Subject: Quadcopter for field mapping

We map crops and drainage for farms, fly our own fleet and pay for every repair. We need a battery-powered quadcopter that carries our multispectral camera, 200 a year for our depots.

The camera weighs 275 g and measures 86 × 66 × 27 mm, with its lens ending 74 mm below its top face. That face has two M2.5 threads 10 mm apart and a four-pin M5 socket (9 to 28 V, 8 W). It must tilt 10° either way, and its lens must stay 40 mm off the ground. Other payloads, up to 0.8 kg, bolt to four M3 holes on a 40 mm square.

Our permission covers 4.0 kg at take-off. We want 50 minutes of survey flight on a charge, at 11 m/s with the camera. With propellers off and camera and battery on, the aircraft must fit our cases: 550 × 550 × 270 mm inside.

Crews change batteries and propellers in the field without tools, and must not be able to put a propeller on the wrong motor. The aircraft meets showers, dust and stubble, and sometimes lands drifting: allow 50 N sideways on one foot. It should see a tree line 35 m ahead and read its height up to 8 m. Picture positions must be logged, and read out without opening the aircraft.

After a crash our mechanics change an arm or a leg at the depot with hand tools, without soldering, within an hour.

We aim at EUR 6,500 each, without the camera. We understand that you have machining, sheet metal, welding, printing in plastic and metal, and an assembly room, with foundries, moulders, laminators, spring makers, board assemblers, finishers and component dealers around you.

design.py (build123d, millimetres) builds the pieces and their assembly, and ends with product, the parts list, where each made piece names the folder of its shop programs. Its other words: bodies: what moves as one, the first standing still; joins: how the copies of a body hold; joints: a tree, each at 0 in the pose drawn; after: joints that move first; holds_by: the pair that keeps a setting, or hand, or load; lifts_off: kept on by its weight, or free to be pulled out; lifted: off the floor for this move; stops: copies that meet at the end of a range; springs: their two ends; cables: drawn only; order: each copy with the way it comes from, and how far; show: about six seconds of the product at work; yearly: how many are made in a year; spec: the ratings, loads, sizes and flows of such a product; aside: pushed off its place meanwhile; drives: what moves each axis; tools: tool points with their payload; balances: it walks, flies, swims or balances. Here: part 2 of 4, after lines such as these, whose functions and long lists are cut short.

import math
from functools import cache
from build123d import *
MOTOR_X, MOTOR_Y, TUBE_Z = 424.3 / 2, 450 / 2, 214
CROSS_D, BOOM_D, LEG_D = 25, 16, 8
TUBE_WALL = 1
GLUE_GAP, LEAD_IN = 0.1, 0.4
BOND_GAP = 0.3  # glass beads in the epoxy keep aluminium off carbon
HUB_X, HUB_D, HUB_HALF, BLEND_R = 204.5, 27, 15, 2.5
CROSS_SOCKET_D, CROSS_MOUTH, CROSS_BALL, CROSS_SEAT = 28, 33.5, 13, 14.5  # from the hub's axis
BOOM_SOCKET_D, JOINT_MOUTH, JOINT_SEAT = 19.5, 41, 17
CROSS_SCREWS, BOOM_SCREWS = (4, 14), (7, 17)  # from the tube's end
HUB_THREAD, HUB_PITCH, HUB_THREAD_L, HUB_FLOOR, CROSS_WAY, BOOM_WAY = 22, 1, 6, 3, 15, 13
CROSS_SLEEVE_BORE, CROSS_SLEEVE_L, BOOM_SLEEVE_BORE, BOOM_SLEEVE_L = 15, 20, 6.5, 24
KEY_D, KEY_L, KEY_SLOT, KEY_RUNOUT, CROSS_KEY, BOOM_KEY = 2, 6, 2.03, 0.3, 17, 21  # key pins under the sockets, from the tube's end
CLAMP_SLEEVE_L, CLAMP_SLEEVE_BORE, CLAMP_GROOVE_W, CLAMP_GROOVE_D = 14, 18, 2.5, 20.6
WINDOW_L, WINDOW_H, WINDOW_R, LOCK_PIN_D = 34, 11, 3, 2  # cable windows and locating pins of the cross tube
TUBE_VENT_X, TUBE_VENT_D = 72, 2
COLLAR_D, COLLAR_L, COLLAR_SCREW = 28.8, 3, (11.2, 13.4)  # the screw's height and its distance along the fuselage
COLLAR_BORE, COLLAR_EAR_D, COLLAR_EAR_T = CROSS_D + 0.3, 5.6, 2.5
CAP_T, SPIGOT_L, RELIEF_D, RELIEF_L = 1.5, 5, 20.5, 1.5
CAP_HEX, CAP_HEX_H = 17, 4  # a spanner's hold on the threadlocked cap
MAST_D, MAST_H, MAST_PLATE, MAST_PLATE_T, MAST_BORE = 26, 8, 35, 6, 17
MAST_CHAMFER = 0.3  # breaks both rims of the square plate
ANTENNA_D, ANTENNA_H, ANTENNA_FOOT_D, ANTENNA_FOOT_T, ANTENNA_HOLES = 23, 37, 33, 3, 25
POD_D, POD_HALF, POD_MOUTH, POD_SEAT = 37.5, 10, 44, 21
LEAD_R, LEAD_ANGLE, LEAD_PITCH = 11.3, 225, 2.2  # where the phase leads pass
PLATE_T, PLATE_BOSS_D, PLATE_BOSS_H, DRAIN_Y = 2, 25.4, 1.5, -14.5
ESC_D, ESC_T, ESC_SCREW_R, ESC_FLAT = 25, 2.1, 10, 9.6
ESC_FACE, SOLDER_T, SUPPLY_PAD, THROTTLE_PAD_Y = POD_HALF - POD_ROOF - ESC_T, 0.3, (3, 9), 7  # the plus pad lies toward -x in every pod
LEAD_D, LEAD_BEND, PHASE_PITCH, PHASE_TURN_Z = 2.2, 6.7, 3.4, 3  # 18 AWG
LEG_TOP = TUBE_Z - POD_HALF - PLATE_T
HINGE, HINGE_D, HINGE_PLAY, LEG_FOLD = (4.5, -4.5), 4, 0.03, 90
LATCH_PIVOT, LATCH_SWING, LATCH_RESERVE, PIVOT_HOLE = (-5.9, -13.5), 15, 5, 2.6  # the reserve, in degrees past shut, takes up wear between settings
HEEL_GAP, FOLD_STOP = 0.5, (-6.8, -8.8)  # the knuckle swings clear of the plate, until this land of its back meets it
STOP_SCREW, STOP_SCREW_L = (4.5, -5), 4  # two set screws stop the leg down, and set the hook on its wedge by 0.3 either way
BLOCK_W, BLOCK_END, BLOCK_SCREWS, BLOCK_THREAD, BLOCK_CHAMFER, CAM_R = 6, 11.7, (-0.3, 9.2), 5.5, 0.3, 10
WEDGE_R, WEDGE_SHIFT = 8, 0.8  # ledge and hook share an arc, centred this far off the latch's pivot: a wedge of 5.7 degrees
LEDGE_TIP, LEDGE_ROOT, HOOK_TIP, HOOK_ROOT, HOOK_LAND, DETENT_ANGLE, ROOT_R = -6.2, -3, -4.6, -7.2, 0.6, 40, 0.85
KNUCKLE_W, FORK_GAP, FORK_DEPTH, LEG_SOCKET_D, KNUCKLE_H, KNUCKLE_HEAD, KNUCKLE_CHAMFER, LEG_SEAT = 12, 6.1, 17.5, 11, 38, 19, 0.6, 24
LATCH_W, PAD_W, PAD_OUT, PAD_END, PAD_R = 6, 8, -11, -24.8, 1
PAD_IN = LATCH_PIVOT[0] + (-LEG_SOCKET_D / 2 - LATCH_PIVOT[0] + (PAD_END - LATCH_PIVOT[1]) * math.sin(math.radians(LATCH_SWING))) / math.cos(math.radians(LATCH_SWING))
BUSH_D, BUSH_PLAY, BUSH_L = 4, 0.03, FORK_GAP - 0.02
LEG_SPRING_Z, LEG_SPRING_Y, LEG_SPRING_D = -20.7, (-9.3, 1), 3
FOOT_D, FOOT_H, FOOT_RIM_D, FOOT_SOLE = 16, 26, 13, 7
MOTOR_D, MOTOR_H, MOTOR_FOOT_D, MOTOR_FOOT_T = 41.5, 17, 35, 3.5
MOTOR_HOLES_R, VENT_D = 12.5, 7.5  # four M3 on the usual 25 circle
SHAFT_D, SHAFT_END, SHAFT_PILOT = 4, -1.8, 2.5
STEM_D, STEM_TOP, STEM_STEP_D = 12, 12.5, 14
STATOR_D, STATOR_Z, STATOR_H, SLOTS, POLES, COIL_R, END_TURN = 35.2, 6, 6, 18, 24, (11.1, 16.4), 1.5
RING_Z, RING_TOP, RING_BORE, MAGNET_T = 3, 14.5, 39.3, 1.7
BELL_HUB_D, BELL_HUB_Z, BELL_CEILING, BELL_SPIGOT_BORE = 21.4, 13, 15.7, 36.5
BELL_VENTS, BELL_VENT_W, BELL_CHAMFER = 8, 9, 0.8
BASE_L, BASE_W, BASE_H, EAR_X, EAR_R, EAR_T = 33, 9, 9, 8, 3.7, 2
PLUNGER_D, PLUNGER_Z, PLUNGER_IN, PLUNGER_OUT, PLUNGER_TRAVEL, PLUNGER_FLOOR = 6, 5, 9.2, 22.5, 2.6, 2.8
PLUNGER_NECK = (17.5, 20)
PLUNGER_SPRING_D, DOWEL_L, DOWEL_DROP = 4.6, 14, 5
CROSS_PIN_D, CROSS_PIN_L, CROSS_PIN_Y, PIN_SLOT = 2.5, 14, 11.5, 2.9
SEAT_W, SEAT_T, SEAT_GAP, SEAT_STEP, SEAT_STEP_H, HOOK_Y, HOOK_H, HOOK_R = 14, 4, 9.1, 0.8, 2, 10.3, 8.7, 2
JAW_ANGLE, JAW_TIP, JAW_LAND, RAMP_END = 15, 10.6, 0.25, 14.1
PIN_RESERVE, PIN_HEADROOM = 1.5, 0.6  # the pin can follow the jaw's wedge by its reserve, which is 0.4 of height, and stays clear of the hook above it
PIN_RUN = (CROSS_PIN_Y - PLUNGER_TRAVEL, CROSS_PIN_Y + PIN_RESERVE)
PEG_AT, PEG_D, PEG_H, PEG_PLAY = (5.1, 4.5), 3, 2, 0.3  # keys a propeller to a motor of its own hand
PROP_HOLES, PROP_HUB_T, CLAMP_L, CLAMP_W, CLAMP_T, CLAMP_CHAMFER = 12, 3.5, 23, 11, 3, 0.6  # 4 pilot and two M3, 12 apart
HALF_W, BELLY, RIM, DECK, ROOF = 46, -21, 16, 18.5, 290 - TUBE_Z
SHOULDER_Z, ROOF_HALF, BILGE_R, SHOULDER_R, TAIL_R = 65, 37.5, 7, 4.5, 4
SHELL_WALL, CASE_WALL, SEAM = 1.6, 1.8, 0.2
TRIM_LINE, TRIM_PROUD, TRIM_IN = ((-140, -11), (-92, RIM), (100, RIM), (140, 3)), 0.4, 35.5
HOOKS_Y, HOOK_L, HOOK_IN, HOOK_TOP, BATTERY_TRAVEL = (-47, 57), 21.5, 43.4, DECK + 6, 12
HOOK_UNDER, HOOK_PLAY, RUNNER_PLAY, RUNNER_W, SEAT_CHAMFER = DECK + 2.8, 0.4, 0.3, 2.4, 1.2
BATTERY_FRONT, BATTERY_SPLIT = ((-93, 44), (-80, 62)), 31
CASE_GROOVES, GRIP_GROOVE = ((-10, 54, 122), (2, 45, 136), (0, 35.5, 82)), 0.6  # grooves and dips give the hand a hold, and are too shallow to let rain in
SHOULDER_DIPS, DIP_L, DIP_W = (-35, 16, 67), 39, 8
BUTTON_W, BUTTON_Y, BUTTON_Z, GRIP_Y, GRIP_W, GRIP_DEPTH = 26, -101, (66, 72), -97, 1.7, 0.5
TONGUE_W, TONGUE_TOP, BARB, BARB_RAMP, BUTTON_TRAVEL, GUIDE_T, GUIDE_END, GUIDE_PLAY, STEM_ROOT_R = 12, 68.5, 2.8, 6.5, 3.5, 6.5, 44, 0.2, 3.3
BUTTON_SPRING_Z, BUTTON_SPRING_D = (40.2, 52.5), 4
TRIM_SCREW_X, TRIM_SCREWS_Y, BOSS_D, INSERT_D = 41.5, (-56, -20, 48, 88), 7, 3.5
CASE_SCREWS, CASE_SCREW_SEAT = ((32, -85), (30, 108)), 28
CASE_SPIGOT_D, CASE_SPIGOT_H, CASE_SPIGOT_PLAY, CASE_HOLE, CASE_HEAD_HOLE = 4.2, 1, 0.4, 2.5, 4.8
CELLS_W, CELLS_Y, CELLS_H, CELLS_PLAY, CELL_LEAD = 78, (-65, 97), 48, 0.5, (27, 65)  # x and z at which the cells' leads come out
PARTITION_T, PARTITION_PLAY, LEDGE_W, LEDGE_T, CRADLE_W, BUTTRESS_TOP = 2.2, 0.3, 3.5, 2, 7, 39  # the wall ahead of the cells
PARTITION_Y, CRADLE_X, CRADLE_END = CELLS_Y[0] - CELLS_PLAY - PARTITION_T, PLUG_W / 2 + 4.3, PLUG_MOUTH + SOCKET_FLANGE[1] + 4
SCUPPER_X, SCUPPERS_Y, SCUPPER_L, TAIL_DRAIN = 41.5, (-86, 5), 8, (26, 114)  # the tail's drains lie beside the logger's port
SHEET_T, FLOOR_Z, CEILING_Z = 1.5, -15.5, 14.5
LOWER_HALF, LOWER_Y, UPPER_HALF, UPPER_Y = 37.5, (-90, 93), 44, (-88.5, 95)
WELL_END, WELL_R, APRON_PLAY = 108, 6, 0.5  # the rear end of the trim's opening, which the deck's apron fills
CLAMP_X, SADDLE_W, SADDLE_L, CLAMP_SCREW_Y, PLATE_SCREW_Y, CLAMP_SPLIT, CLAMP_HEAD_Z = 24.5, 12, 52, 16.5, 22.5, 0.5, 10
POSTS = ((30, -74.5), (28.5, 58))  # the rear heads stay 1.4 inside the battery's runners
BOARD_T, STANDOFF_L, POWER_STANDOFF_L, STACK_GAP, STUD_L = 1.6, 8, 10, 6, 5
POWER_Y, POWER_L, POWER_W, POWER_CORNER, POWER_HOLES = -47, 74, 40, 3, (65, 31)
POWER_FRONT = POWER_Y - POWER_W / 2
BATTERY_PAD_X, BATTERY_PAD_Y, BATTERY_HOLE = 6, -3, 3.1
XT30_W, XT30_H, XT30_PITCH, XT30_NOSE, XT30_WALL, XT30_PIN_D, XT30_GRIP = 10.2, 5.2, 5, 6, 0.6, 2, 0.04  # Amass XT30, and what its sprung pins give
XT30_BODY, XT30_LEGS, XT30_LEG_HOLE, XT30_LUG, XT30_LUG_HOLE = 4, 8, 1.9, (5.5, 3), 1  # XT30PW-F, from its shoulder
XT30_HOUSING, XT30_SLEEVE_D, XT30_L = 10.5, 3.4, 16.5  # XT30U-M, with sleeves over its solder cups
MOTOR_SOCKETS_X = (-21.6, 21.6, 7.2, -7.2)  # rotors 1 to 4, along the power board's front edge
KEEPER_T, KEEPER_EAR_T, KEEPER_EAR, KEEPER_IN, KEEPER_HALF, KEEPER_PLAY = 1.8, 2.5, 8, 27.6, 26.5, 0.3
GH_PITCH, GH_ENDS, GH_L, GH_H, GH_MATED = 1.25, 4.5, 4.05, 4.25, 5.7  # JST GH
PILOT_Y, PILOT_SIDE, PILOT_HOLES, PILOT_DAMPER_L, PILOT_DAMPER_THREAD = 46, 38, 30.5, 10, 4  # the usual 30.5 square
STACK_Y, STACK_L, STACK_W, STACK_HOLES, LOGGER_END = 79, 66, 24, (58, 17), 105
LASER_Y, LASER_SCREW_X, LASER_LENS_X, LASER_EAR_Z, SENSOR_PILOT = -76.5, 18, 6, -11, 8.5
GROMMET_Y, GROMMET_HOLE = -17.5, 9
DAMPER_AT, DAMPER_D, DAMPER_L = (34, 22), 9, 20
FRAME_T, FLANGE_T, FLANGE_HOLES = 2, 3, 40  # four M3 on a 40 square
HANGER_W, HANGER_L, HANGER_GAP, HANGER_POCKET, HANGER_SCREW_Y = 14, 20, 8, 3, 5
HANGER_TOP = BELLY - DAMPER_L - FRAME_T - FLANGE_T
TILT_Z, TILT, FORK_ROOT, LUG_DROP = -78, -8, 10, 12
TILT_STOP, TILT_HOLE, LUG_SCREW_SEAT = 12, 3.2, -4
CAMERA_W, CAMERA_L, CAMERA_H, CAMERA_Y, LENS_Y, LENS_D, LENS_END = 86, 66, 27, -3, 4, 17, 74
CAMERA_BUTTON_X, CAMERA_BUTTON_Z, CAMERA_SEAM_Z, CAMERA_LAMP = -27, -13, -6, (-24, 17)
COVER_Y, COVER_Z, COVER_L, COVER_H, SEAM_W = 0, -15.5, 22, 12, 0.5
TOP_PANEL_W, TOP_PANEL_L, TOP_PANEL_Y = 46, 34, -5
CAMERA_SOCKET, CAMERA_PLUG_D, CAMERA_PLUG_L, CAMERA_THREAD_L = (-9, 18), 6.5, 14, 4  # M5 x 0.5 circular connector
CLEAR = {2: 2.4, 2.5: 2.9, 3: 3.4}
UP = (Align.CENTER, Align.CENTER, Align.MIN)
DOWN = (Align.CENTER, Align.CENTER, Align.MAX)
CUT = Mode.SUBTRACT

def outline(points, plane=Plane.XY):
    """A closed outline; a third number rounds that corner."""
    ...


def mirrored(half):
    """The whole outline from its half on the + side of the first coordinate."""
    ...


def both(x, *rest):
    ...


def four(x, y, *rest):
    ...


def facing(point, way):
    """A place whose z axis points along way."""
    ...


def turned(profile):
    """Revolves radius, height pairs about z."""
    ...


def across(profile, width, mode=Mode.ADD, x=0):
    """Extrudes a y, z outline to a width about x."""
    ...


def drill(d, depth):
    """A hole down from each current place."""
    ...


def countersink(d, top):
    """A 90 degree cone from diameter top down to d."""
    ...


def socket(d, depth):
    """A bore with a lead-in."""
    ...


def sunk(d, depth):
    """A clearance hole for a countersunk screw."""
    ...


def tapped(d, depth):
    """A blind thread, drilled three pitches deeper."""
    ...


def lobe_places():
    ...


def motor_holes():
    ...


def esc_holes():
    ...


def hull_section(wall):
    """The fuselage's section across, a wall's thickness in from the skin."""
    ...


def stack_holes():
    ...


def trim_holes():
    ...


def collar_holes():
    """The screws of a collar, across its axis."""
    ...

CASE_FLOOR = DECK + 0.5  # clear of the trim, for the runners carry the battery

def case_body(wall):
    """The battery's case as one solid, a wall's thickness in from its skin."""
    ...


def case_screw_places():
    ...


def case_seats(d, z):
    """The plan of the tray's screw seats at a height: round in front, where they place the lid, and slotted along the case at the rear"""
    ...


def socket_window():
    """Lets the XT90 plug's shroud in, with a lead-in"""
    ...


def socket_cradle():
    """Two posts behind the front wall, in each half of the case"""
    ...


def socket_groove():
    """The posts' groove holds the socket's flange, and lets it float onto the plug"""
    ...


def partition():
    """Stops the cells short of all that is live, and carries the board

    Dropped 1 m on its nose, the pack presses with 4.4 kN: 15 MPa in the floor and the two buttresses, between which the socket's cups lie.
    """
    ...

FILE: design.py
def make_battery_tray():
    """The case's lower half, with the pockets that slide under the trim's hooks."""
    with BuildPart() as room:
        add(case_body(CASE_WALL))
        with Locations(*[(x, y + 5, DECK + 8.2) for y in HOOKS_Y for x, in both(HOOK_IN + 1)]):
            Box(6, 39, 10, align=DOWN, mode=CUT)
        extrude(case_seats(BOSS_D + 0.6, BATTERY_SPLIT), -30, mode=CUT)
        with Locations((0, CELLS_Y[1] + CELLS_PLAY + CASE_WALL / 2, BATTERY_SPLIT)):
            Box(50, CASE_WALL, 20, align=DOWN, mode=CUT)
        socket_cradle()
    with BuildPart() as tray:
        add(case_body(0))
        add(room.part, mode=CUT)
        with Locations((0, 0, BATTERY_SPLIT)):
            Box(200, 400, 80, align=UP, mode=CUT)
        add(partition())
        for y in HOOKS_Y:
            pocket = [(y - BATTERY_TRAVEL, DECK - 1), (y - BATTERY_TRAVEL, DECK + 1.8), (y - BATTERY_TRAVEL + 7.5, DECK + 6.4), (y + HOOK_L + 0.7, DECK + 6.4),
                      (y + HOOK_L + 0.7, HOOK_UNDER - HOOK_PLAY), (y + 12.4, HOOK_UNDER - HOOK_PLAY), (y + 11, DECK + 0.8), (y + 11, DECK - 1)]
            for x, in both(HOOK_IN - HOOK_PLAY + 2):
                across(pocket, 4, CUT, x)
            for s in (1, -1):
                wall = HOOK_IN - HOOK_PLAY
                lead_in = [(s * (wall - SEAT_CHAMFER), CASE_FLOOR), (s * wall, CASE_FLOOR + SEAT_CHAMFER), (s * wall, CASE_FLOOR)]
                extrude(outline(lead_in, Plane.XZ.offset(BATTERY_TRAVEL - y)), BATTERY_TRAVEL + 11, dir=(0, 1, 0), mode=CUT)
        for s in (1, -1):  # runners: they stand on the deck, guided by the trim
            edge = TRIM_IN - RUNNER_PLAY
            runner = [(edge, CASE_FLOOR), (edge, RIM + 1), (edge - 1, RIM), (edge - RUNNER_W, RIM), (edge - RUNNER_W, CASE_FLOOR)]
            extrude(outline([(s * x, z) for x, z in runner], Plane.XZ.offset(-10)), 75, both=True)
        for y in SCUPPERS_Y:  # rain that comes in by the seam or the latch's slot runs out over the trim
            with Locations(*both(SCUPPER_X, y, CASE_FLOOR)):
                Box(4, SCUPPER_L, CASE_WALL, align=UP, mode=CUT)
            with Locations(*both(HALF_W - 2, y, CASE_FLOOR)):
                Box(4, SCUPPER_L, 0.8, align=UP, mode=CUT)
        with Locations(*both(*TAIL_DRAIN, CASE_FLOOR)):
            Box(SCUPPER_L, 3, 10, align=DOWN, mode=CUT)
        socket_window()
        socket_groove()
        extrude(case_seats(CASE_SPIGOT_D + CASE_SPIGOT_PLAY, BATTERY_SPLIT), -CASE_SPIGOT_H - SEAM, mode=CUT)
        extrude(case_seats(CASE_HOLE, BATTERY_SPLIT), -10, mode=CUT)
        extrude(case_seats(CASE_HEAD_HOLE, CASE_SCREW_SEAT), -20, mode=CUT)
    return tray.part


def make_battery_lid():
    """The case's upper half, closed over the cells, for rain on them can start a fire."""
    with BuildPart() as ledge:  # the tray's partition leans on it
        face = Plane.XZ.offset(PARTITION_PLAY - PARTITION_Y)
        extrude(outline(hull_section(0), face), LEDGE_T, dir=(0, -1, 0))
        extrude(outline(hull_section(CASE_WALL + LEDGE_W), face), LEDGE_T, dir=(0, -1, 0), mode=CUT)
    with BuildPart() as room:
        add(case_body(CASE_WALL))
        add(ledge.part, mode=CUT)
        with Locations(*[(x, y, BATTERY_SPLIT - 1) for x, y in case_screw_places()]):
            Cylinder(BOSS_D / 2 - 0.5, 40, align=UP, mode=CUT)
        with Locations((0, BATTERY_FRONT[1][0] + 3, TONGUE_TOP + BARB + 0.6)):  # backs the wall that the barb holds
            Box(2 * TONGUE_W, 6, 6, align=UP, mode=CUT)
        socket_cradle()
    with BuildPart() as lid:
        add(case_body(0))
        add(room.part, mode=CUT)
        with Locations((0, 0, BATTERY_SPLIT)):
            Box(200, 400, 80, align=DOWN, mode=CUT)
        with Locations(*[(x, y, BATTERY_SPLIT) for x, y in case_screw_places()]):
            Cylinder(CASE_SPIGOT_D / 2, CASE_SPIGOT_H, align=DOWN)
            Cylinder(0.85, 17, mode=CUT)
        socket_window()
        socket_groove()
        face, lintel, sill = BATTERY_FRONT[1][0] + SEAM, TONGUE_TOP + 0.1, BUTTON_Z[0] - BUTTON_TRAVEL - 0.4
        across([(face - 1, sill), (face + 4, sill), (face + 4, lintel), (face + 0.8, lintel), (face - 1, lintel + 0.9)], TONGUE_W + 2, CUT)
        with BuildSketch(Plane.YZ.offset(HALF_W), Plane.YZ.offset(-HALF_W)):
            for y, z, length in CASE_GROOVES:
                with Locations((y, z)):
                    SlotOverall(length, 2.4)
        extrude(amount=GRIP_GROOVE, both=True, mode=CUT)
        for s in (1, -1):
            middle = (s * (HALF_W + ROOF_HALF) / 2, 0, (SHOULDER_Z + ROOF) / 2)
            with BuildSketch(Plane(middle, x_dir=(0, 1, 0), z_dir=(s * (ROOF - SHOULDER_Z), 0, HALF_W - ROOF_HALF))):
                with Locations(*[(y, 0) for y in SHOULDER_DIPS]):
                    RectangleRounded(DIP_L, DIP_W, 2.5)
            extrude(amount=GRIP_GROOVE, both=True, mode=CUT)
    return lid.part


# ================================================================ Tubes and their fittings
CROSS_L = 2 * (HUB_X - CROSS_SEAT)
BOOM_L = MOTOR_Y - POD_SEAT - JOINT_SEAT
LEG_L = LEG_TOP - LEG_SEAT - FOOT_SOLE


def tube(d, bore, length, holes=(), hole_d=CLEAR[3], lead_in=0, keys=(), key_d=KEY_D):
    """Stands on z = 0; the screw holes run along x, and the key pins' holes open toward +y."""
    with BuildPart() as part:
        Cylinder(d / 2, length, align=UP)
        Cylinder(bore / 2, length, align=UP, mode=CUT)
        if lead_in:
            chamfer(part.edges().filter_by(GeomType.CIRCLE), lead_in)
        for z in holes:
            with Locations(facing((d / 2, 0, z), "+x")):
                drill(hole_d, d)
        for z in keys:
            with Locations(facing((0, d / 2, z), "+y")):
                drill(key_d, d / 2)
    return part.part


def make_cross_tube():
    with BuildPart() as cross:
        Cylinder(CROSS_D / 2, CROSS_L, rotation=(0, 90, 0))
        Cylinder(CROSS_D / 2 - TUBE_WALL, CROSS_L, rotation=(0, 90, 0), mode=CUT)
        with BuildSketch(Plane.XZ):
            RectangleRounded(WINDOW_L, WINDOW_H, WINDOW_R)
            with Locations(*[p for s in CROSS_SCREWS for p in both(CROSS_L / 2 - s, 0)]):
                Circle(CLEAR[3] / 2)
        extrude(amount=CROSS_D, both=True, mode=CUT)
        with Locations(*both(CLAMP_X, 0, CROSS_D / 2)):
            drill(LOCK_PIN_D + 0.1, 3)
        with Locations(*[facing(p, "-z") for p in both(CROSS_L / 2 - CROSS_KEY, 0, -CROSS_D / 2)]):
            drill(KEY_D, 3)
        with Locations(*[facing(p, "-y") for p in both(TUBE_VENT_X, -CROSS_D / 2, 0)]):
            drill(TUBE_VENT_D, 3)
    return cross.part


def make_boom():
    return tube(BOOM_D, BOOM_D - 2 * TUBE_WALL, BOOM_L, [*BOOM_SCREWS, *[BOOM_L - s for s in BOOM_SCREWS]], keys=(BOOM_KEY, BOOM_L - BOOM_KEY))


def make_leg():
    return tube(LEG_D, LEG_D - 2 * TUBE_WALL, LEG_L)


def make_cross_sleeve():
    """Bonded in the tube's end, it takes the socket's screws; the key pin sets it in the tube, and the tube in the socket"""
    return tube(CROSS_D - 2 * TUBE_WALL - BOND_GAP, CROSS_SLEEVE_BORE, CROSS_SLEEVE_L, CROSS_SCREWS, 3, LEAD_IN, [CROSS_KEY], KEY_D - 0.02)


def make_boom_sleeve():
    return tube(BOOM_D - 2 * TUBE_WALL - BOND_GAP, BOOM_SLEEVE_BORE, BOOM_SLEEVE_L, BOOM_SCREWS, 3, LEAD_IN, [BOOM_KEY], KEY_D - 0.02)


def make_clamp_sleeve():
    """Bonded in the cross tube under a saddle, it bears the clamp's squeeze; the groove clears the locating pin"""
    r, bore, end = (CROSS_D - BOND_GAP) / 2 - TUBE_WALL, CLAMP_SLEEVE_BORE / 2, CLAMP_SLEEVE_L / 2
    half = [(CLAMP_GROOVE_D / 2, CLAMP_GROOVE_W / 2), (r, CLAMP_GROOVE_W / 2), (r, end - LEAD_IN), (r - LEAD_IN, end), (bore, end)]
    with BuildPart() as sleeve:
        turned([*half, *[(x, -z) for x, z in reversed(half)]])
    return sleeve.part


def make_collar():
    """Closes the tub's hole round the cross tube, which slides in it; its ears lie inside the wall, whose outside is z = 0."""
    bore, r, back = COLLAR_BORE / 2, COLLAR_D / 2, -SHELL_WALL - COLLAR_EAR_T
    with BuildPart() as collar:
        turned([(0, back), (r, back), (r, COLLAR_L, 1), (0, COLLAR_L)])
        with BuildSketch(Plane.XY.offset(back)):
            SlotCenterPoint((0, 0), collar_holes()[0], COLLAR_EAR_D)
            Circle(r)
            offset(amount=3.5)
            offset(amount=-3.5)
            with Locations(*collar_holes()):
                Circle(2 / 2, mode=CUT)
        extrude(amount=COLLAR_EAR_T)
        with Locations((0, 0, COLLAR_L)):
            socket(2 * bore, COLLAR_L - back)
        with Locations(facing((0, 0, back), "-z")):
            countersink(2 * bore, 2 * (bore + LEAD_IN))
    return collar.part


def spigot_profile():
    """The M22 x 1 spigot under the cap and the antenna base"""
    r = HUB_THREAD / 2
    return [(MAST_BORE / 2, -SPIGOT_L), (r - 0.7, -SPIGOT_L), (r, 0.7 - SPIGOT_L), (r, -RELIEF_L), (RELIEF_D / 2, -RELIEF_L), (RELIEF_D / 2, 0)]


def make_joint_cap():
    with BuildPart() as cap:
        turned([(0, -1), (MAST_BORE / 2, -1), *spigot_profile(), (HUB_D / 2, 0), (HUB_D / 2, CAP_T, 1.2), (0, CAP_T)])
        with BuildSketch(Plane.XY.offset(CAP_T)):
            RegularPolygon(CAP_HEX / 2, 6, major_radius=False)
        extrude(amount=CAP_HEX_H)
        chamfer(cap.edges().group_by(Axis.Z)[-1], LEAD_IN)
    return cap.part


def make_antenna_base():
    with BuildPart() as base:
        turned([*spigot_profile(), (MAST_D / 2, 0), (MAST_D / 2, MAST_H), (MAST_BORE / 2, MAST_H)])
        with BuildSketch(Plane.XY.offset(MAST_H)):
            RectangleRounded(MAST_PLATE, MAST_PLATE, 5)
            Circle(MAST_BORE / 2, mode=CUT)
            with GridLocations(ANTENNA_HOLES, ANTENNA_HOLES, 2, 2):
                Circle(2.5 / 2, mode=CUT)
        plate = extrude(amount=MAST_PLATE_T)
        rims = [e for f in plate.faces().filter_by(Plane.XY) for e in f.outer_wire().edges()]
        chamfer([base.edges().sort_by_distance(e @ 0.5)[0] for e in rims], MAST_CHAMFER)
    return base.part


def make_pod_plate():
    """Closes the pod and carries the leg."""
    r, boss = POD_D / 2, PLATE_BOSS_D / 2
    with BuildPart() as plate:
        turned([(0, -PLATE_T), (r - 0.6, -PLATE_T), (r, 0.6 - PLATE_T), (r, 0), (boss, 0), (boss, PLATE_BOSS_H - LEAD_IN), (boss - LEAD_IN, PLATE_BOSS_H), (0, PLATE_BOSS_H)])
        with Locations(*[facing((x, y, -PLATE_T), "-z") for x, y in lobe_places()]):
            sunk(2, PLATE_T)
        with Locations(*[(0, y, PLATE_BOSS_H) for y in BLOCK_SCREWS]):
            sunk(2.5, 5)
        with Locations(*both(*STOP_SCREW, PLATE_BOSS_H)):
            drill(3, 5)
        with Locations((0, DRAIN_Y, PLATE_BOSS_H)):
            drill(2, 5)
    return plate.part


# ================================================================ Folding leg
def wedge(y):
    """The point of the arc that ledge and hook share."""
    return y, LATCH_PIVOT[1] + math.sqrt(WEDGE_R ** 2 - (y - LATCH_PIVOT[0] - WEDGE_SHIFT) ** 2)


def hook_back(run):
    """The point of the hook's sloping back, so far out from its tip."""
    return HOOK_TIP - run, wedge(HOOK_TIP)[1] + HOOK_LAND + run * math.tan(math.radians(DETENT_ANGLE))


def folded(y, z):
    """Where a point of the leg lies when the leg is folded."""
    return HINGE[0] - (z - HINGE[1]), HINGE[1] + (y - HINGE[0])


def round_hinge(radius, angle):
    """A point about the hinge, so many degrees below the latch's side."""
    return HINGE[0] - radius * math.cos(math.radians(angle)), HINGE[1] - radius * math.sin(math.radians(angle))


def make_hinge_block():
    """The leg swings on it. Down, the latch wedges over its ledge; folded, the hook's back drops behind the end of its cam"""
    reach = HINGE[0] - LEDGE_TIP
    flank, notch = folded(*hook_back(0.8)), folded(*hook_back(-0.6))
    ledge_end, cam_start = round_hinge(reach, 10), round_hinge(CAM_R, 20)
    with BuildPart() as block:
        with BuildSketch(Plane.YZ) as profile:
            with BuildLine():
                Polyline(flank, notch, (BLOCK_END, -8), (BLOCK_END, 0), (LEDGE_ROOT, 0), wedge(LEDGE_ROOT))
                RadiusArc(wedge(LEDGE_ROOT), wedge(LEDGE_TIP), -WEDGE_R)
                Polyline(wedge(LEDGE_TIP), ledge_end, cam_start)
                RadiusArc(cam_start, flank, -CAM_R)
            make_face()
            for corner, radius in ((wedge(LEDGE_ROOT), ROOT_R), (wedge(LEDGE_TIP), 0.4), (notch, ROOT_R)):
                fillet(profile.vertices().sort_by_distance((*corner, 0))[0], radius)
        extrude(amount=BLOCK_W / 2, both=True)
        chamfer(block.edges().filter_by(Plane.YZ), BLOCK_CHAMFER)
        with Locations(facing((BLOCK_W / 2, *HINGE), "+x")):
            socket(HINGE_D + HINGE_PLAY, BLOCK_W)
        with Locations(*[(0, y, 0) for y in BLOCK_SCREWS]):
            tapped(2.5, BLOCK_THREAD)
    return block.part


def make_knuckle():
    """The leg's socket; its fork holds the hinge block and the latch. Down, its cheeks meet the stop screws; folded, its back meets the pod plate."""
    r, heel = LEG_SOCKET_D / 2 + 0.1, HINGE[0] - HINGE[1]
    chin, head = LATCH_PIVOT[0] - 3.2, KNUCKLE_HEAD
    with BuildPart() as knuckle:
        across([(chin + 2, -HEEL_GAP, 0.8), (chin + 2, -8, 4), (chin - 0.6, LATCH_PIVOT[1], 3), (-r, 0.3 - FORK_DEPTH, 2), (-r, -head), (r, -head), (r, -12.5, 4),
                (heel, FOLD_STOP[1], 1.5), (heel, FOLD_STOP[0]), (heel - HEEL_GAP, FOLD_STOP[0] + 1.5, 2.5), (heel - HEEL_GAP, -HEEL_GAP, -HINGE[1] - HEEL_GAP)], KNUCKLE_W)
        with Locations((0, 0, -head)):
            Cylinder(LEG_SOCKET_D / 2, KNUCKLE_H - head, align=DOWN)
        chamfer(knuckle.edges().sort_by(Axis.Z)[0], KNUCKLE_CHAMFER)
        Box(FORK_GAP, 40, FORK_DEPTH, align=DOWN, mode=CUT)
        with Locations(facing((0, 0, -KNUCKLE_H), "-z")):
            socket(LEG_D + GLUE_GAP, KNUCKLE_H - LEG_SEAT)
        with Locations(facing((KNUCKLE_W / 2, *HINGE), "+x")):
            socket(HINGE_D - 0.02, KNUCKLE_W)
        with Locations(facing((KNUCKLE_W / 2, *LATCH_PIVOT), "+x")):
            drill(2.5, KNUCKLE_W / 2)
        with Locations(facing((-KNUCKLE_W / 2, *LATCH_PIVOT), "-x")):
            drill(PIVOT_HOLE, KNUCKLE_W / 2)
        with Locations(facing((0, -r, LEG_SPRING_Z), "-y")):
            drill(LEG_SPRING_D + 0.2, r + LEG_SPRING_Y[1])
    return knuckle.part


def make_leg_latch():
    """A rocker: hook above, thumb pad below, and a tail that meets the fork's floor when the hook has run through its reserve."""
    pad_top, tail_y = -FORK_DEPTH - 0.4, LATCH_PIVOT[0] + 3.5
    tail, under = (tail_y, (tail_y - LATCH_PIVOT[0]) * math.sin(math.radians(LATCH_RESERVE)) - FORK_DEPTH), 0.6 - FORK_DEPTH
    throat, boss, crown = (HOOK_ROOT, -9.8), (LATCH_PIVOT[0] + 2.9, LATCH_PIVOT[1] + 1.6), hook_back(4)
    with BuildPart() as latch:
        with BuildSketch(Plane.YZ) as profile:
            with BuildLine():
                Polyline(wedge(HOOK_TIP), hook_back(0), crown, (PAD_OUT, crown[1]), (PAD_OUT, PAD_END), (PAD_IN, PAD_END), (PAD_IN, under), (LATCH_PIVOT[0], under),
                         tail, boss, throat, wedge(HOOK_ROOT))
                RadiusArc(wedge(HOOK_ROOT), wedge(HOOK_TIP), WEDGE_R)
            make_face()
            for corner, radius in (((PAD_OUT, crown[1]), 1.5), ((PAD_OUT, PAD_END), 1), ((PAD_IN, under), 1.7), (boss, 2.5), (throat, 1.7), (wedge(HOOK_ROOT), ROOT_R)):
                fillet(profile.vertices().sort_by_distance((*corner, 0))[0], radius)
        extrude(amount=PAD_W / 2, both=True)
        with Locations(*both(LATCH_W / 2 + 1, 0, pad_top)):
            Box(2, 40, 20, align=UP, mode=CUT)
        extrude(outline(mirrored([(PAD_W / 2, PAD_OUT, PAD_R), (PAD_W / 2, 0)])), 2 * PAD_END, dir=(0, 0, 1), mode=Mode.INTERSECT)
        with Locations(facing((PAD_W / 2, *LATCH_PIVOT), "+x")):
            drill(BUSH_D, PAD_W)
        with Locations(facing((0, PAD_IN, LEG_SPRING_Z), "+y")):
            drill(LEG_SPRING_D + 0.2, PAD_IN - LEG_SPRING_Y[0])
    return latch.part


def make_latch_bush():
    """The latch screw tightens on it, and the latch turns round it"""
    return tube(BUSH_D - BUSH_PLAY, PIVOT_HOLE, BUSH_L)


def make_foot():
    bore, rim = LEG_D / 2 - 0.2, FOOT_RIM_D / 2
    with BuildPart() as foot:
        with BuildSketch(Plane.XZ):
            with BuildLine():
                Polyline((rim - 0.2, 2.5), (rim - 0.2, 0.6), (rim - 0.8, 0), (0, 0), (0, FOOT_SOLE), (bore, FOOT_SOLE), (bore, FOOT_H - 0.5), (bore + 0.5, FOOT_H),
                         (rim - 0.6, FOOT_H), (rim, FOOT_H - 0.6), (rim, FOOT_H - 2.8), (rim - 0.6, FOOT_H - 3.4), (rim - 0.6, FOOT_H - 4.5))
                ThreePointArc((rim - 0.6, FOOT_H - 4.5), (FOOT_D / 2, 11.5), (rim - 0.2, 2.5))
            make_face()
        revolve(axis=Axis.Z)
    return foot.part


# ================================================================ Motor, bought complete and balanced; its bearings aren't drawn
VENT_R = LEAD_R + 0.2


def make_motor_base():
    r, bore, stem = MOTOR_FOOT_D / 2, SHAFT_D / 2 + 0.03, STEM_D / 2
    with BuildPart() as base:
        turned([(bore, 0), (r - 1, 0), (r, 1), (r, MOTOR_FOOT_T), (STEM_STEP_D / 2, MOTOR_FOOT_T), (STEM_STEP_D / 2, STATOR_Z), (stem, STATOR_Z), (stem, STEM_TOP), (bore, STEM_TOP)])
        with Locations((0, 0, MOTOR_FOOT_T)):
            with Locations(*motor_holes()):
                drill(3, MOTOR_FOOT_T)
            with PolarLocations(VENT_R, 4, 45):
                drill(VENT_D, MOTOR_FOOT_T)
    return base.part


def make_bell():
    """The rotor's lid: the vents in its rim draw air through the windings."""
    r, spigot, bore, pad = MOTOR_D / 2, RING_BORE / 2, SHAFT_D / 2, SHAFT_D / 2 + 0.8
    with BuildPart() as bell:
        turned([(bore, STEM_TOP), (pad, STEM_TOP), (pad, BELL_HUB_Z), (spigot - 0.3, BELL_HUB_Z), (spigot, BELL_HUB_Z + 0.3), (spigot, RING_TOP), (r, RING_TOP),
                (r, MOTOR_H - BELL_CHAMFER), (r - BELL_CHAMFER, MOTOR_H), (bore + 0.3, MOTOR_H), (bore, MOTOR_H - 0.3)])
        with BuildSketch(Plane.XY.offset(BELL_CEILING)):
            Circle(BELL_SPIGOT_BORE / 2)
            with PolarLocations(r - 2, BELL_VENTS):
                Rectangle(8, BELL_VENT_W)
            Circle(BELL_HUB_D / 2, mode=CUT)
        extrude(amount=-5, mode=CUT)
        with Locations(*both(EAR_X, 0, MOTOR_H)):
            drill(3, MOTOR_H - BELL_HUB_Z)
    return bell.part


def make_motor_shaft():
    """With its retaining clip under the motor's foot."""
    r, top = SHAFT_D / 2, MOTOR_H + SHAFT_PILOT
    with BuildPart() as shaft:
        turned([(0, SHAFT_END), (r, SHAFT_END), (r, -0.9), (r + 1.5, -0.9), (r + 1.5, 0), (r, 0), (r, top - 0.3), (r - 0.3, top), (0, top)])
    return shaft.part

def make_stator():
    """Laminations with a coil on each tooth"""
    with BuildPart() as stator:
        with BuildSketch(Plane.XY.offset(STATOR_Z)):
            Circle(STATOR_D / 2)
            Circle(STEM_D / 2, mode=CUT)
            with PolarLocations(STATOR_D / 2, SLOTS, 180 / SLOTS):
                Rectangle(STATOR_D - 2 * COIL_R[0], 1, mode=CUT)
        extrude(amount=STATOR_H)
        with BuildSketch(Plane.YZ.offset(COIL_R[0])):
            with Locations((0, STATOR_Z + STATOR_H / 2)):
                RectangleRounded(2.7, STATOR_H + 2 * END_TURN, 1.2)
        coil = extrude(amount=COIL_R[1] - COIL_R[0], mode=Mode.PRIVATE)
        with PolarLocations(0, SLOTS):
            add(coil)
    return stator.part


def make_magnet_ring():
    """The steel flux ring, lined with magnets."""
    with BuildPart() as ring:
        turned([(RING_BORE / 2, RING_Z), (MOTOR_D / 2 - 0.4, RING_Z), (MOTOR_D / 2, RING_Z + 0.4), (MOTOR_D / 2, RING_TOP), (RING_BORE / 2, RING_TOP)])
        with BuildSketch(Plane.XY.offset(STATOR_Z - 0.5)):
            with PolarLocations((RING_BORE - MAGNET_T) / 2 + 0.05, POLES):
                Rectangle(MAGNET_T + 0.1, 3.9)
        extrude(amount=STATOR_H + 1)
    return ring.part


# ================================================================ Propeller coupling
def peg_places(hand):
    """hand is 1 on the red couplings, which turn anticlockwise, and -1 on the black."""
    return [(s * PEG_AT[0], s * hand * PEG_AT[1]) for s in (1, -1)]


def coupling_base(hand):
    half, (inner, outer) = BASE_W / 2, PIN_RUN
    with BuildPart() as base:
        with BuildSketch():
            RectangleRounded(BASE_W, BASE_L, 1)
        extrude(amount=BASE_H)
        for side in (1, -1):  # leads the seat's cheeks in
            extrude(outline([(side * half, BASE_H - LEAD_IN), (side * half, BASE_H), (side * (half - LEAD_IN), BASE_H)], Plane.XZ), BASE_L, both=True, mode=CUT)
        ear = [(half - 1, -EAR_R - 3), (half, -EAR_R - 3), (half, -EAR_R, 1.7), (EAR_X + EAR_R, -EAR_R, EAR_R - 0.1)]
        extrude(outline(mirrored([*ear, *[(p[0], -p[1], *p[2:]) for p in reversed(ear)]])), EAR_T)
        with Locations(*both(EAR_X, 0, EAR_T)):
            drill(CLEAR[3], EAR_T)
        with Locations((0, 0, BASE_H)):
            socket(SHAFT_D + 0.03, BASE_H)
        with Locations(facing((0, BASE_L / 2, PLUNGER_Z), "+y"), facing((0, -BASE_L / 2, PLUNGER_Z), "-y")):
            socket(PLUNGER_D, BASE_L / 2 - PLUNGER_FLOOR)
        with BuildSketch(Plane.YZ):
            with Locations(*both((inner + outer) / 2, PLUNGER_Z)):
                SlotOverall(outer - inner + CROSS_PIN_D, PIN_SLOT)
        extrude(amount=BASE_W, both=True, mode=CUT)
        with Locations(*[(x, y, BASE_H) for x, y in peg_places(hand)]):
            drill(PEG_D + 2 * PEG_PLAY, PEG_H + PEG_PLAY)
    return base.part


def make_black_coupling_base():
    return coupling_base(-1)


def make_red_coupling_base():
    return coupling_base(1)


def make_plunger():
    """Along z, measured from the rotor's axis."""
    r, (neck, head) = PLUNGER_D / 2 - 0.04, PLUNGER_NECK
    with BuildPart() as plunger:
        turned([(0, PLUNGER_IN), (r - 0.3, PLUNGER_IN), (r, PLUNGER_IN + 0.3), (r, neck), (r - 0.7, neck), (r - 0.7, head),
                (r + 0.3, head), (r + 0.3, PLUNGER_OUT - 0.4), (r - 0.1, PLUNGER_OUT), (0, PLUNGER_OUT)])
        with Locations((0, 0, PLUNGER_OUT)):
            drill(2, 2)
        with Locations(facing((r, 0, CROSS_PIN_Y), "+x")):
            drill(CROSS_PIN_D - 0.02, PLUNGER_D)
    return plunger.part


def jaw(y):
    """The point of a hook's wedge, which touches the cross pin from below."""
    slope = math.radians(JAW_ANGLE)
    return y, PLUNGER_Z - BASE_H - CROSS_PIN_D / 2 / math.cos(slope) + (y - CROSS_PIN_Y) * math.tan(slope)


def propeller_seat(hand):
    """Straddles the base. Its four hooks push the cross pins aside by their ramps; then the pins ride up their wedges and draw it down on the base.

    A jaw may lie 0.35 low or 0.25 high and still be drawn tight; base and seat together scatter by 0.2. Spring and spin hold a pin in
    with 7 N in hover and 12 N at full speed, and the thrust pushes it back with 1.3 and 2.7 N.
    """
    end, half, slot_top, slot_end = BASE_L / 2, SEAT_W / 2, PLUNGER_Z - BASE_H + CROSS_PIN_D / 2 + PIN_HEADROOM, PIN_RUN[1] + CROSS_PIN_D / 2 + 0.3
    with BuildPart() as seat:
        lug = [(half, -end), (half, -4, 1.7), (PROP_HOLES / 2 + 4, -4, 1.2)]
        extrude(outline(mirrored([*lug, *[(p[0], -p[1], *p[2:]) for p in reversed(lug)]])), SEAT_T)
        for s in (1, -1):
            hook = [(HOOK_Y, 0), (HOOK_Y, slot_top), (slot_end, slot_top, ROOT_R), (*jaw(slot_end), ROOT_R), jaw(JAW_TIP), (JAW_TIP, jaw(JAW_TIP)[1] - JAW_LAND),
                    (RAMP_END, -HOOK_H), (end, -HOOK_H, HOOK_R), (end, 0)]
            for x, in both((SEAT_W + SEAT_GAP) / 4):
                across([(s * p[0], *p[1:]) for p in hook], (SEAT_W - SEAT_GAP) / 2, x=x)
        with Locations((0, end, SEAT_T), (0, -end, SEAT_T)):
            Box(SEAT_W, 2 * SEAT_STEP, SEAT_STEP_H, align=DOWN, mode=CUT)
        with Locations(*peg_places(hand)):
            Cylinder(PEG_D / 2, PEG_H, align=DOWN)
        with BuildSketch():
            with Locations((0, 9.5), (0, -9.5)):
                RectangleRounded(8, 6, 1.7)
            Circle(SHAFT_D / 2 - 0.01)
            with Locations(*both(PROP_HOLES / 2, 0)):
                Circle(3 / 2)
        extrude(amount=SEAT_T, mode=CUT)
    return seat.part


def make_black_propeller_seat():
    return propeller_seat(-1)


def make_red_propeller_seat():
    return propeller_seat(1)


def make_clamp_plate():
    with BuildPart() as plate:
        with BuildSketch():
            SlotOverall(CLAMP_L, CLAMP_W)
        extrude(amount=CLAMP_T)
        chamfer(plate.edges().group_by(Axis.Z)[-1], CLAMP_CHAMFER)
        with Locations((0, 0, CLAMP_T)):
            drill(SHAFT_D + 0.1, CLAMP_T)
            with Locations(*both(PROP_HOLES / 2, 0)):
                sunk(3, CLAMP_T)
    return plate.part


# ================================================================ Chassis
def clamp_holes(y):
    return four(CLAMP_X, y)


def post_holes():
    return [p for x, y in POSTS for p in both(x, y)]


def power_holes():
    return [(x, POWER_Y + y) for x, y in four(POWER_HOLES[0] / 2, POWER_HOLES[1] / 2)]


def pilot_holes():
    return [(x, PILOT_Y + y) for x, y in four(PILOT_HOLES / 2, PILOT_HOLES / 2)]


def lower_plate_holes():
    return [*clamp_holes(PLATE_SCREW_Y), *post_holes(), *power_holes(), *pilot_holes(), *stack_holes(), *four(*DAMPER_AT)]


def make_lower_plate():
    """Carries the saddles and the boards."""
    with BuildPart() as plate:
        with BuildSketch():
            with Locations((0, sum(LOWER_Y) / 2)):
                RectangleRounded(2 * LOWER_HALF, LOWER_Y[1] - LOWER_Y[0], 5)
            with Locations((0, LASER_Y)):
                RectangleRounded(45, 17, 2, mode=CUT)
            with Locations((0, POWER_Y), (0, 4)):
                RectangleRounded(34, 26, 5, mode=CUT)
            with Locations((0, PILOT_Y)):
                RectangleRounded(22, 36, 5, mode=CUT)
            with Locations((0, STACK_Y)):
                RectangleRounded(44, 14, 5, mode=CUT)
            with Locations((0, GROMMET_Y)):
                Circle(5, mode=CUT)
            with Locations(*lower_plate_holes()):
                Circle(CLEAR[3] / 2, mode=CUT)
        extrude(amount=SHEET_T)
    return plate.part


def make_upper_plate():
    """The deck under the battery. Its apron roofs the logger, and sheds rain onto the trim's sloping tail."""
    (front, rear), apron = UPPER_Y, TRIM_IN - APRON_PLAY
    with BuildPart() as plate:
        with BuildSketch():
            add(outline(mirrored([(UPPER_HALF, front, 4), (UPPER_HALF, rear, 4), (apron, rear, 2), (apron, WELL_END - APRON_PLAY, WELL_R - APRON_PLAY)])))
            with Locations(*clamp_holes(PLATE_SCREW_Y), *post_holes()):
                Circle(CLEAR[3] / 2, mode=CUT)
            with Locations(*trim_holes()):
                Circle(CLEAR[2.5] / 2, mode=CUT)
        extrude(amount=SHEET_T)
    return plate.part


def clamp_half(z):
    """The block between the split and a chassis plate at height z, about the tube's axis."""
    split = math.copysign(CLAMP_SPLIT / 2, z)
    across(mirrored([(SADDLE_L / 2, split), (SADDLE_L / 2, z)]), SADDLE_W)
    Cylinder(CROSS_D / 2, SADDLE_W, rotation=(0, 90, 0), mode=CUT)
    with Locations(*[facing((0, y, z), "+z" if z > 0 else "-z") for y, in both(PLATE_SCREW_Y)]):
        tapped(3, 6)


def make_saddle():
    with BuildPart() as saddle:
        clamp_half(FLOOR_Z)
        with Locations(*[(0, y, -CLAMP_SPLIT / 2) for y, in both(CLAMP_SCREW_Y)]):
            tapped(3, 7)
    return saddle.part


def make_saddle_cap():
    with BuildPart() as cap:
        clamp_half(CEILING_Z)
        with Locations(*[(0, y, CEILING_Z) for y, in both(CLAMP_SCREW_Y)]):
            drill(CLEAR[3], CEILING_Z)
            drill(6, CEILING_Z - CLAMP_HEAD_Z)
        with Locations((0, 0, CEILING_Z)):
            drill(LOCK_PIN_D, 4)
    return cap.part


def make_power_board():
    with BuildPart() as board:
        with BuildSketch():
            RectangleRounded(POWER_L, POWER_W, POWER_CORNER)
            with GridLocations(*POWER_HOLES, 2, 2):
                Circle(1.6, mode=CUT)
            with Locations(*both(BATTERY_PAD_X, BATTERY_PAD_Y)):
                Circle(BATTERY_HOLE / 2, mode=CUT)
            with Locations(*[(x, -POWER_W / 2) for x in MOTOR_SOCKETS_X]):
                with Locations(*both(XT30_PITCH / 2, XT30_LEGS)):
                    Circle(XT30_LEG_HOLE / 2, mode=CUT)
                with Locations(*both(*XT30_LUG)):
                    Circle(XT30_LUG_HOLE / 2, mode=CUT)
        extrude(amount=BOARD_T)
    return board.part


def make_plug_keeper():
    """Stands on the power board, whose top is z = 0, under its front screws. It roofs the motors' sockets, and its comb keeps their plugs home."""
    screw_x, screw_y, under = POWER_HOLES[0] / 2, POWER_Y - POWER_HOLES[1] / 2, XT30_H + KEEPER_PLAY
    comb, back, side = POWER_FRONT - XT30_HOUSING - KEEPER_PLAY, screw_y + KEEPER_EAR / 2, KEEPER_IN + KEEPER_T
    with BuildPart() as keeper:
        with BuildSketch():
            with Locations((0, screw_y)):
                RectangleRounded(2 * screw_x + KEEPER_EAR, KEEPER_EAR, 2)
            with Locations(*both(screw_x, screw_y)):
                Circle(CLEAR[3] / 2, mode=CUT)
        extrude(amount=KEEPER_EAR_T)
        plan = [(side, back), (side, POWER_FRONT), (KEEPER_HALF, POWER_FRONT - 3), (KEEPER_HALF, comb - KEEPER_T)]
        extrude(outline(mirrored(plan)), under + KEEPER_T, dir=(0, 0, 1))
        with Locations((0, comb, 0)):
            Box(2 * KEEPER_IN, POWER_W, under, align=(Align.CENTER, Align.MIN, Align.MIN), mode=CUT)
        with BuildSketch(Plane.XZ.offset(-comb)):
            with Locations(*[p for x in MOTOR_SOCKETS_X for p in ((x - XT30_PITCH / 2, 0), (x + XT30_PITCH / 2, 0))]):
                SlotCenterToCenter(XT30_H, XT30_SLEEVE_D + KEEPER_PLAY, rotation=90)
            with Locations(*both(KEEPER_HALF, 0)):
                Rectangle(XT30_PITCH, XT30_H + XT30_SLEEVE_D + KEEPER_PLAY)
        extrude(amount=KEEPER_T, mode=CUT)
    return keeper.part


# ================================================================ Payload mount
def make_payload_frame():
    """Hangs on the four dampers."""
    x, y = DAMPER_AT
    with BuildPart() as frame:
        corner = [(17, -44, 8), (x + 11, -y - 4, 5), (x + 10, 4 - y, 4), (x + 1.5, 10 - y, 8)]
        extrude(outline(mirrored([*corner, *[(p[0], -p[1], p[2]) for p in reversed(corner)]])), FRAME_T)
        for s in (1, -1):
            side = [(9, 0, 2), (23, -15, 2), (x - 2.5, -15, 2), (x - 2.5, 15, 2), (23, 15, 2)]
            end = [(0, 8, 2), (14.5, 19, 2), (14.5, 26, 2), (27, 28, 2), (14, 39, 4)]
            extrude(outline([(s * a, b, r) for a, b, r in side]), FRAME_T, both=True, mode=CUT)
            extrude(outline([(a, s * b, r) for a, b, r in [end[0], *mirrored(end[1:])]]), FRAME_T, both=True, mode=CUT)
        with Locations(*four(x, y, FRAME_T), *four(FLANGE_HOLES / 2, FLANGE_HOLES / 2, FRAME_T)):
            drill(CLEAR[3], FRAME_T)
    return frame.part


def make_payload_flange():
    """Four arms from the hanger's head to the payload bolt square"""
    with BuildPart() as flange:
        with BuildSketch():
            RectangleRounded(HANGER_W + 3, HANGER_L + 4, 2)
            for angle in (45, -45):
                SlotCenterToCenter(FLANGE_HOLES * math.sqrt(2), 8, rotation=angle)
            offset(amount=3.5)
            offset(amount=-3.5)
        extrude(amount=FLANGE_T)
        with Locations(*four(FLANGE_HOLES / 2, FLANGE_HOLES / 2, FLANGE_T)):
            drill(3, FLANGE_T)
        with Locations(*[(0, y, FLANGE_T) for y, in both(HANGER_SCREW_Y)]):
            sunk(3, FLANGE_T)
    return flange.part


def make_hanger():
    """About the tilt axis. The cross screw draws the fork shut on the camera's lug."""
    top, half = HANGER_TOP - TILT_Z, HANGER_L / 2
    with BuildPart() as hanger:
        across(mirrored([(half, -half, 4), (half, top)]), HANGER_W)
        with Locations((0, 0, FORK_ROOT)):
            Box(HANGER_GAP, 2 * HANGER_L, 30, align=DOWN, mode=CUT)
        for x, in both(HANGER_W / 2):
            across(mirrored([(half - 3, FORK_ROOT + 2.5, 3.3), (half - 3, top - 3, 3.3)]), 2 * HANGER_POCKET, CUT, x)
        with Locations(facing((HANGER_W / 2, 0, 0), "+x")):
            drill(TILT_HOLE, HANGER_W / 2)
            drill(3, HANGER_W)
        with Locations(*[(0, y, top) for y, in both(HANGER_SCREW_Y)]):
            tapped(3, 6)
    return hanger.part


def make_camera_lug():
    """About the tilt axis; its top corners meet the fork's root at both ends of the tilt."""
    half, stop = HANGER_L / 2, math.radians(TILT_STOP)
    top = (FORK_ROOT - half * math.sin(stop)) / math.cos(stop)
    with BuildPart() as lug:
        across(mirrored([(half, -LUG_DROP), (half, top)]), HANGER_GAP - 0.1)
        with Locations(facing((HANGER_GAP / 2, 0, 0), "+x")):
            drill(TILT_HOLE, HANGER_GAP)
        with Locations(*[(0, y, top) for y, in both(HANGER_SCREW_Y)]):
            drill(CLEAR[2.5], top + LUG_DROP)
            drill(5, top - LUG_SCREW_SEAT)
    return lug.part


# ================================================================ Springs, at their fitted lengths
PLUNGER_SPRING = dict(wire=0.4, outer=PLUNGER_SPRING_D, active_coils=5, free_length=10.6, fitted_length=PLUNGER_IN - PLUNGER_FLOOR)
LEG_SPRING = dict(wire=0.45, outer=LEG_SPRING_D, active_coils=12, free_length=13.3, fitted_length=LEG_SPRING_Y[1] - LEG_SPRING_Y[0])
BUTTON_SPRING = dict(wire=0.5, outer=BUTTON_SPRING_D, active_coils=11, free_length=16.3, fitted_length=BUTTON_SPRING_Z[1] - BUTTON_SPRING_Z[0])


def coil_spring(wire, outer, fitted_length, **_):
    return tube(outer, outer - 2 * wire, fitted_length)


def make_plunger_spring():
    return coil_spring(**PLUNGER_SPRING)


def make_leg_spring():
    return coil_spring(**LEG_SPRING)


def make_latch_spring():
    return coil_spring(**BUTTON_SPRING)


# ================================================================ Bought units
def make_antenna():
    with BuildPart() as antenna:
        turned([(0, -7), (3.2, -7), (3.2, 0), (ANTENNA_FOOT_D / 2, 0), (ANTENNA_FOOT_D / 2, ANTENNA_FOOT_T, 0.8), (ANTENNA_D / 2 + 0.3, ANTENNA_FOOT_T, 1.2),
                (ANTENNA_D / 2 - 0.2, ANTENNA_H, 1.5), (0, ANTENNA_H)])
        with Locations((0, 0, ANTENNA_H)):
            drill(ANTENNA_D - 9, 0.3)
        with BuildSketch():
            for angle in (45, -45):
                SlotCenterToCenter(ANTENNA_HOLES * math.sqrt(2), 6, rotation=angle)
        extrude(amount=ANTENNA_FOOT_T - 1)
        with Locations(*four(ANTENNA_HOLES / 2, ANTENNA_HOLES / 2, ANTENNA_FOOT_T + 1)):
            drill(CLEAR[2.5], 5)
            drill(5, 2)
    return antenna.part


def make_camera():
    """Its origin is the middle of the lug's seat."""
    front, half = CAMERA_Y - CAMERA_L / 2, CAMERA_W / 2
    with BuildPart() as camera:
        with BuildSketch():
            with Locations((0, CAMERA_Y)):
                RectangleRounded(CAMERA_W, CAMERA_L, 5)
        extrude(amount=-CAMERA_H)
        fillet(camera.edges().group_by(Axis.Z)[-1], 4)
        fillet(camera.edges().group_by(Axis.Z)[0], 2.5)
        with BuildSketch(Plane.XY.offset(CAMERA_SEAM_Z)):  # the seam of its lid
            with Locations((0, CAMERA_Y)):
                Rectangle(CAMERA_W, CAMERA_L)
                RectangleRounded(CAMERA_W - 2 * SEAM_W, CAMERA_L - 2 * SEAM_W, 5 - SEAM_W, mode=CUT)
        extrude(amount=SEAM_W / 2, both=True, mode=CUT)
        with BuildSketch(Plane.YZ.offset(half)):  # the cover of its card slot and port
            with Locations((COVER_Y, COVER_Z)):
                RectangleRounded(COVER_L, COVER_H, 2)
                RectangleRounded(COVER_L - 2 * SEAM_W, COVER_H - 2 * SEAM_W, 2 - SEAM_W, mode=CUT)
        extrude(amount=-SEAM_W, mode=CUT)
        with BuildSketch():  # the seam of the mounting panel in its top
            with Locations((0, TOP_PANEL_Y)):
                RectangleRounded(TOP_PANEL_W, TOP_PANEL_L, 2)
                RectangleRounded(TOP_PANEL_W - 2 * SEAM_W, TOP_PANEL_L - 2 * SEAM_W, 2 - SEAM_W, mode=CUT)
        extrude(amount=-SEAM_W, mode=CUT)
        r, floor = LENS_D / 2, -CAMERA_H
        barrel = [(0, floor + 1), (28.5, floor + 1), (28, floor - 13, 5), (13, floor - 13), (12.5, floor - 25, 2), (r, floor - 25), (r, floor - 31), (r - 0.6, floor - 31),
                  (r - 0.6, floor - 32.5), (r, floor - 32.5), (r, 5 - LENS_END), (r + 0.7, 5 - LENS_END), (r + 0.7, -LENS_END, 0.6),
                  (r - 1.5, -LENS_END), (r - 1.5, 2 - LENS_END), (0, 2 - LENS_END)]
        revolve(outline(barrel, Plane.XZ).moved(Pos(0, LENS_Y)), Axis((0, LENS_Y, 0), (0, 0, 1)))
        with Locations(*[(x, CAMERA_Y + y, 0) for x, y in four(half - 7, CAMERA_L / 2 - 5.5)]):
            drill(4.5, 4)
            with Locations((0, 0, -4)):  # the heads of the lid's screws
                Cylinder(1.9, 2, align=UP)
        with Locations(*[(x, CAMERA_Y + y, -2) for x, y in four(half - 7, CAMERA_L / 2 - 5.5)]):
            drill(1.6, 1)
        with Locations((*CAMERA_SOCKET, 0)):
            drill(5, CAMERA_THREAD_L + 1)
        with Locations((11 - half, CAMERA_Y + 1, 0)):
            Box(12, 42, 0.4, align=DOWN, mode=CUT)
        with Locations((*CAMERA_LAMP, 0)):
            Cylinder(1.8, 1.2)
        with Locations(facing((CAMERA_BUTTON_X, front, CAMERA_BUTTON_Z), "-y")):
            drill(6, 2)
        with Locations(*[(0, y, 0) for y, in both(HANGER_SCREW_Y)]):
            drill(2.5, 6)
    return camera.part


def make_camera_plug():
    """Its coupling screw draws it into the camera's keyed socket"""
    r = CAMERA_PLUG_D / 2
    with BuildPart() as plug:
        turned([(0, -CAMERA_THREAD_L), (5 / 2, -CAMERA_THREAD_L), (5 / 2, 0), (r, 0), (r, CAMERA_PLUG_L - 5), (2, CAMERA_PLUG_L), (0, CAMERA_PLUG_L)])
    return plug.part


def disc(d, height):
    with BuildPart() as part:
        Cylinder(d / 2, height, align=UP)
        chamfer(part.edges().sort_by(Axis.Z)[-1], 0.4)
    return part.part


def block(x, y, z, length, width, height):
    """A component standing on z."""
    with Locations((x, y, z)):
        Box(length, width, height, align=UP)


def circuit(length, width, holes, y=0):
    """A module's bare board, with its mounting holes."""
    with BuildSketch() as plan:
        with Locations((0, y)):
            RectangleRounded(length, width, 2)
        with Locations(*four(holes[0] / 2, holes[1] / 2)):
            Circle(1.6, mode=CUT)
    extrude(plan.sketch, BOARD_T)


def gh_width(pins):
    return GH_ENDS + (pins - 1) * GH_PITCH


def gh_mouth(pins):
    """The hollow of a JST GH socket, down from each current place; its row lies along x."""
    Box(gh_width(pins) - 1.6, GH_H - 1.4, GH_L - 1, align=DOWN, mode=CUT)


def gh_socket(pins):
    """A JST GH socket whose mouth lies at each current place."""
    Box(gh_width(pins), GH_H, GH_L, align=DOWN)
    gh_mouth(pins)


def side_entry(x, y, angle):
    """The mouth of a socket that lies on a module's board, and looks along -y when turned by 0."""
    return Location((x, y, BOARD_T + GH_H / 2), angle) * Rot(90, 0, 0)


def phase_pads():
    """On the speed controller, a U-turn away from where the motor's leads come down."""
    return [Rot(0, 0, LEAD_ANGLE) * Pos(LEAD_R - 2 * LEAD_BEND, j * PHASE_PITCH, ESC_FACE) for j in (-1, 0, 1)]


def make_speed_controller():
    """In the pod's coordinates: its thermal pad lies on the roof, and its solder pads are reached from below"""
    with BuildPart() as esc:
        with BuildSketch(Plane.XY.offset(ESC_FACE)):
            Circle(ESC_D / 2)
            with PolarLocations(ESC_FLAT, 1, LEAD_ANGLE):
                Rectangle(ESC_D, ESC_D, align=(Align.MIN, Align.CENTER), mode=CUT)
            with Locations(*esc_holes()):
                Circle(CLEAR[2] / 2, mode=CUT)
        extrude(amount=ESC_T)
        for x, y in ((-8, 1.5), (-7.5, -2.2), (-3.8, -0.5), (-2.2, -7.5), (1.5, -8), (-0.5, -3.8)):
            block(x, y, ESC_FACE - 1, 3, 3, 1)
        with Locations((8, 3, ESC_FACE)):
            Cylinder(2.5, 8, align=DOWN)
        with Locations(*phase_pads()):
            Cylinder(1.3, SOLDER_T, align=DOWN)
        with Locations((0, THROTTLE_PAD_Y, ESC_FACE)):
            Cylinder(1, SOLDER_T, align=DOWN)
        with Locations(*both(*SUPPLY_PAD, ESC_FACE)):
            Box(2.6, 4, SOLDER_T, align=DOWN)
    return esc.part


def xt30_section(inset_by):
    """The minus end, toward +x, is cut to a point, so the pair mates one way only."""
    w, h, cut = XT30_W / 2 - inset_by, XT30_H / 2 - inset_by, 1.5 - 0.6 * inset_by
    return outline([(-w, h, 0.5), (-w, -h, 0.5), (w - cut, -h), (w, cut - h), (w, h - cut), (w - cut, h)], Plane.XZ)


def make_motor_socket():
    """Its nose points to -y from its shoulder at y = 0; legs and lugs go down through the board"""
    leg, tails = (XT30_LEG_HOLE - 0.2) / 2, XT30_H / 2 + BOARD_T + 1
    with BuildPart() as female:
        extrude(xt30_section(XT30_WALL + 0.08), XT30_NOSE, dir=(0, -1, 0))
        chamfer(female.edges().group_by(Axis.Y)[0], 0.3)
        extrude(xt30_section(0), XT30_BODY, dir=(0, 1, 0))
        block(0, XT30_LUG[1], -XT30_H / 2, 2 * XT30_LUG[0] + 0.8, 2, 1.5)
        with Locations(*both(*XT30_LUG, -XT30_H / 2)):
            Cylinder(XT30_LUG_HOLE / 2 - 0.15, BOARD_T + 1, align=DOWN)
        for x, in both(XT30_PITCH / 2):
            block(x, (XT30_BODY + XT30_LEGS + 1) / 2, -1, 2, XT30_LEGS + 1 - XT30_BODY, 2)
        with Locations(*both(XT30_PITCH / 2, XT30_LEGS, 0)):
            Cylinder(leg, tails, align=DOWN)
        with Locations(*[facing(p, "-y") for p in both(XT30_PITCH / 2, -XT30_NOSE, 0)]):
            drill(XT30_PIN_D, XT30_NOSE)
    return female.part


def make_supply_plug():
    """Its mouth lies at y = 0, and its leads leave toward -y"""
    depth = XT30_NOSE + 0.2
    with BuildPart() as plug:
        extrude(xt30_section(0), XT30_HOUSING, dir=(0, -1, 0))
        extrude(xt30_section(XT30_WALL), depth, dir=(0, -1, 0), mode=CUT)
        with Locations(*[facing(p, "+y") for p in both(XT30_PITCH / 2, -depth, 0)]):
            Cylinder((XT30_PIN_D + XT30_GRIP) / 2, depth - 0.7, align=UP)
            Cylinder(XT30_SLEEVE_D / 2, XT30_L - depth, align=DOWN)
    return plug.part
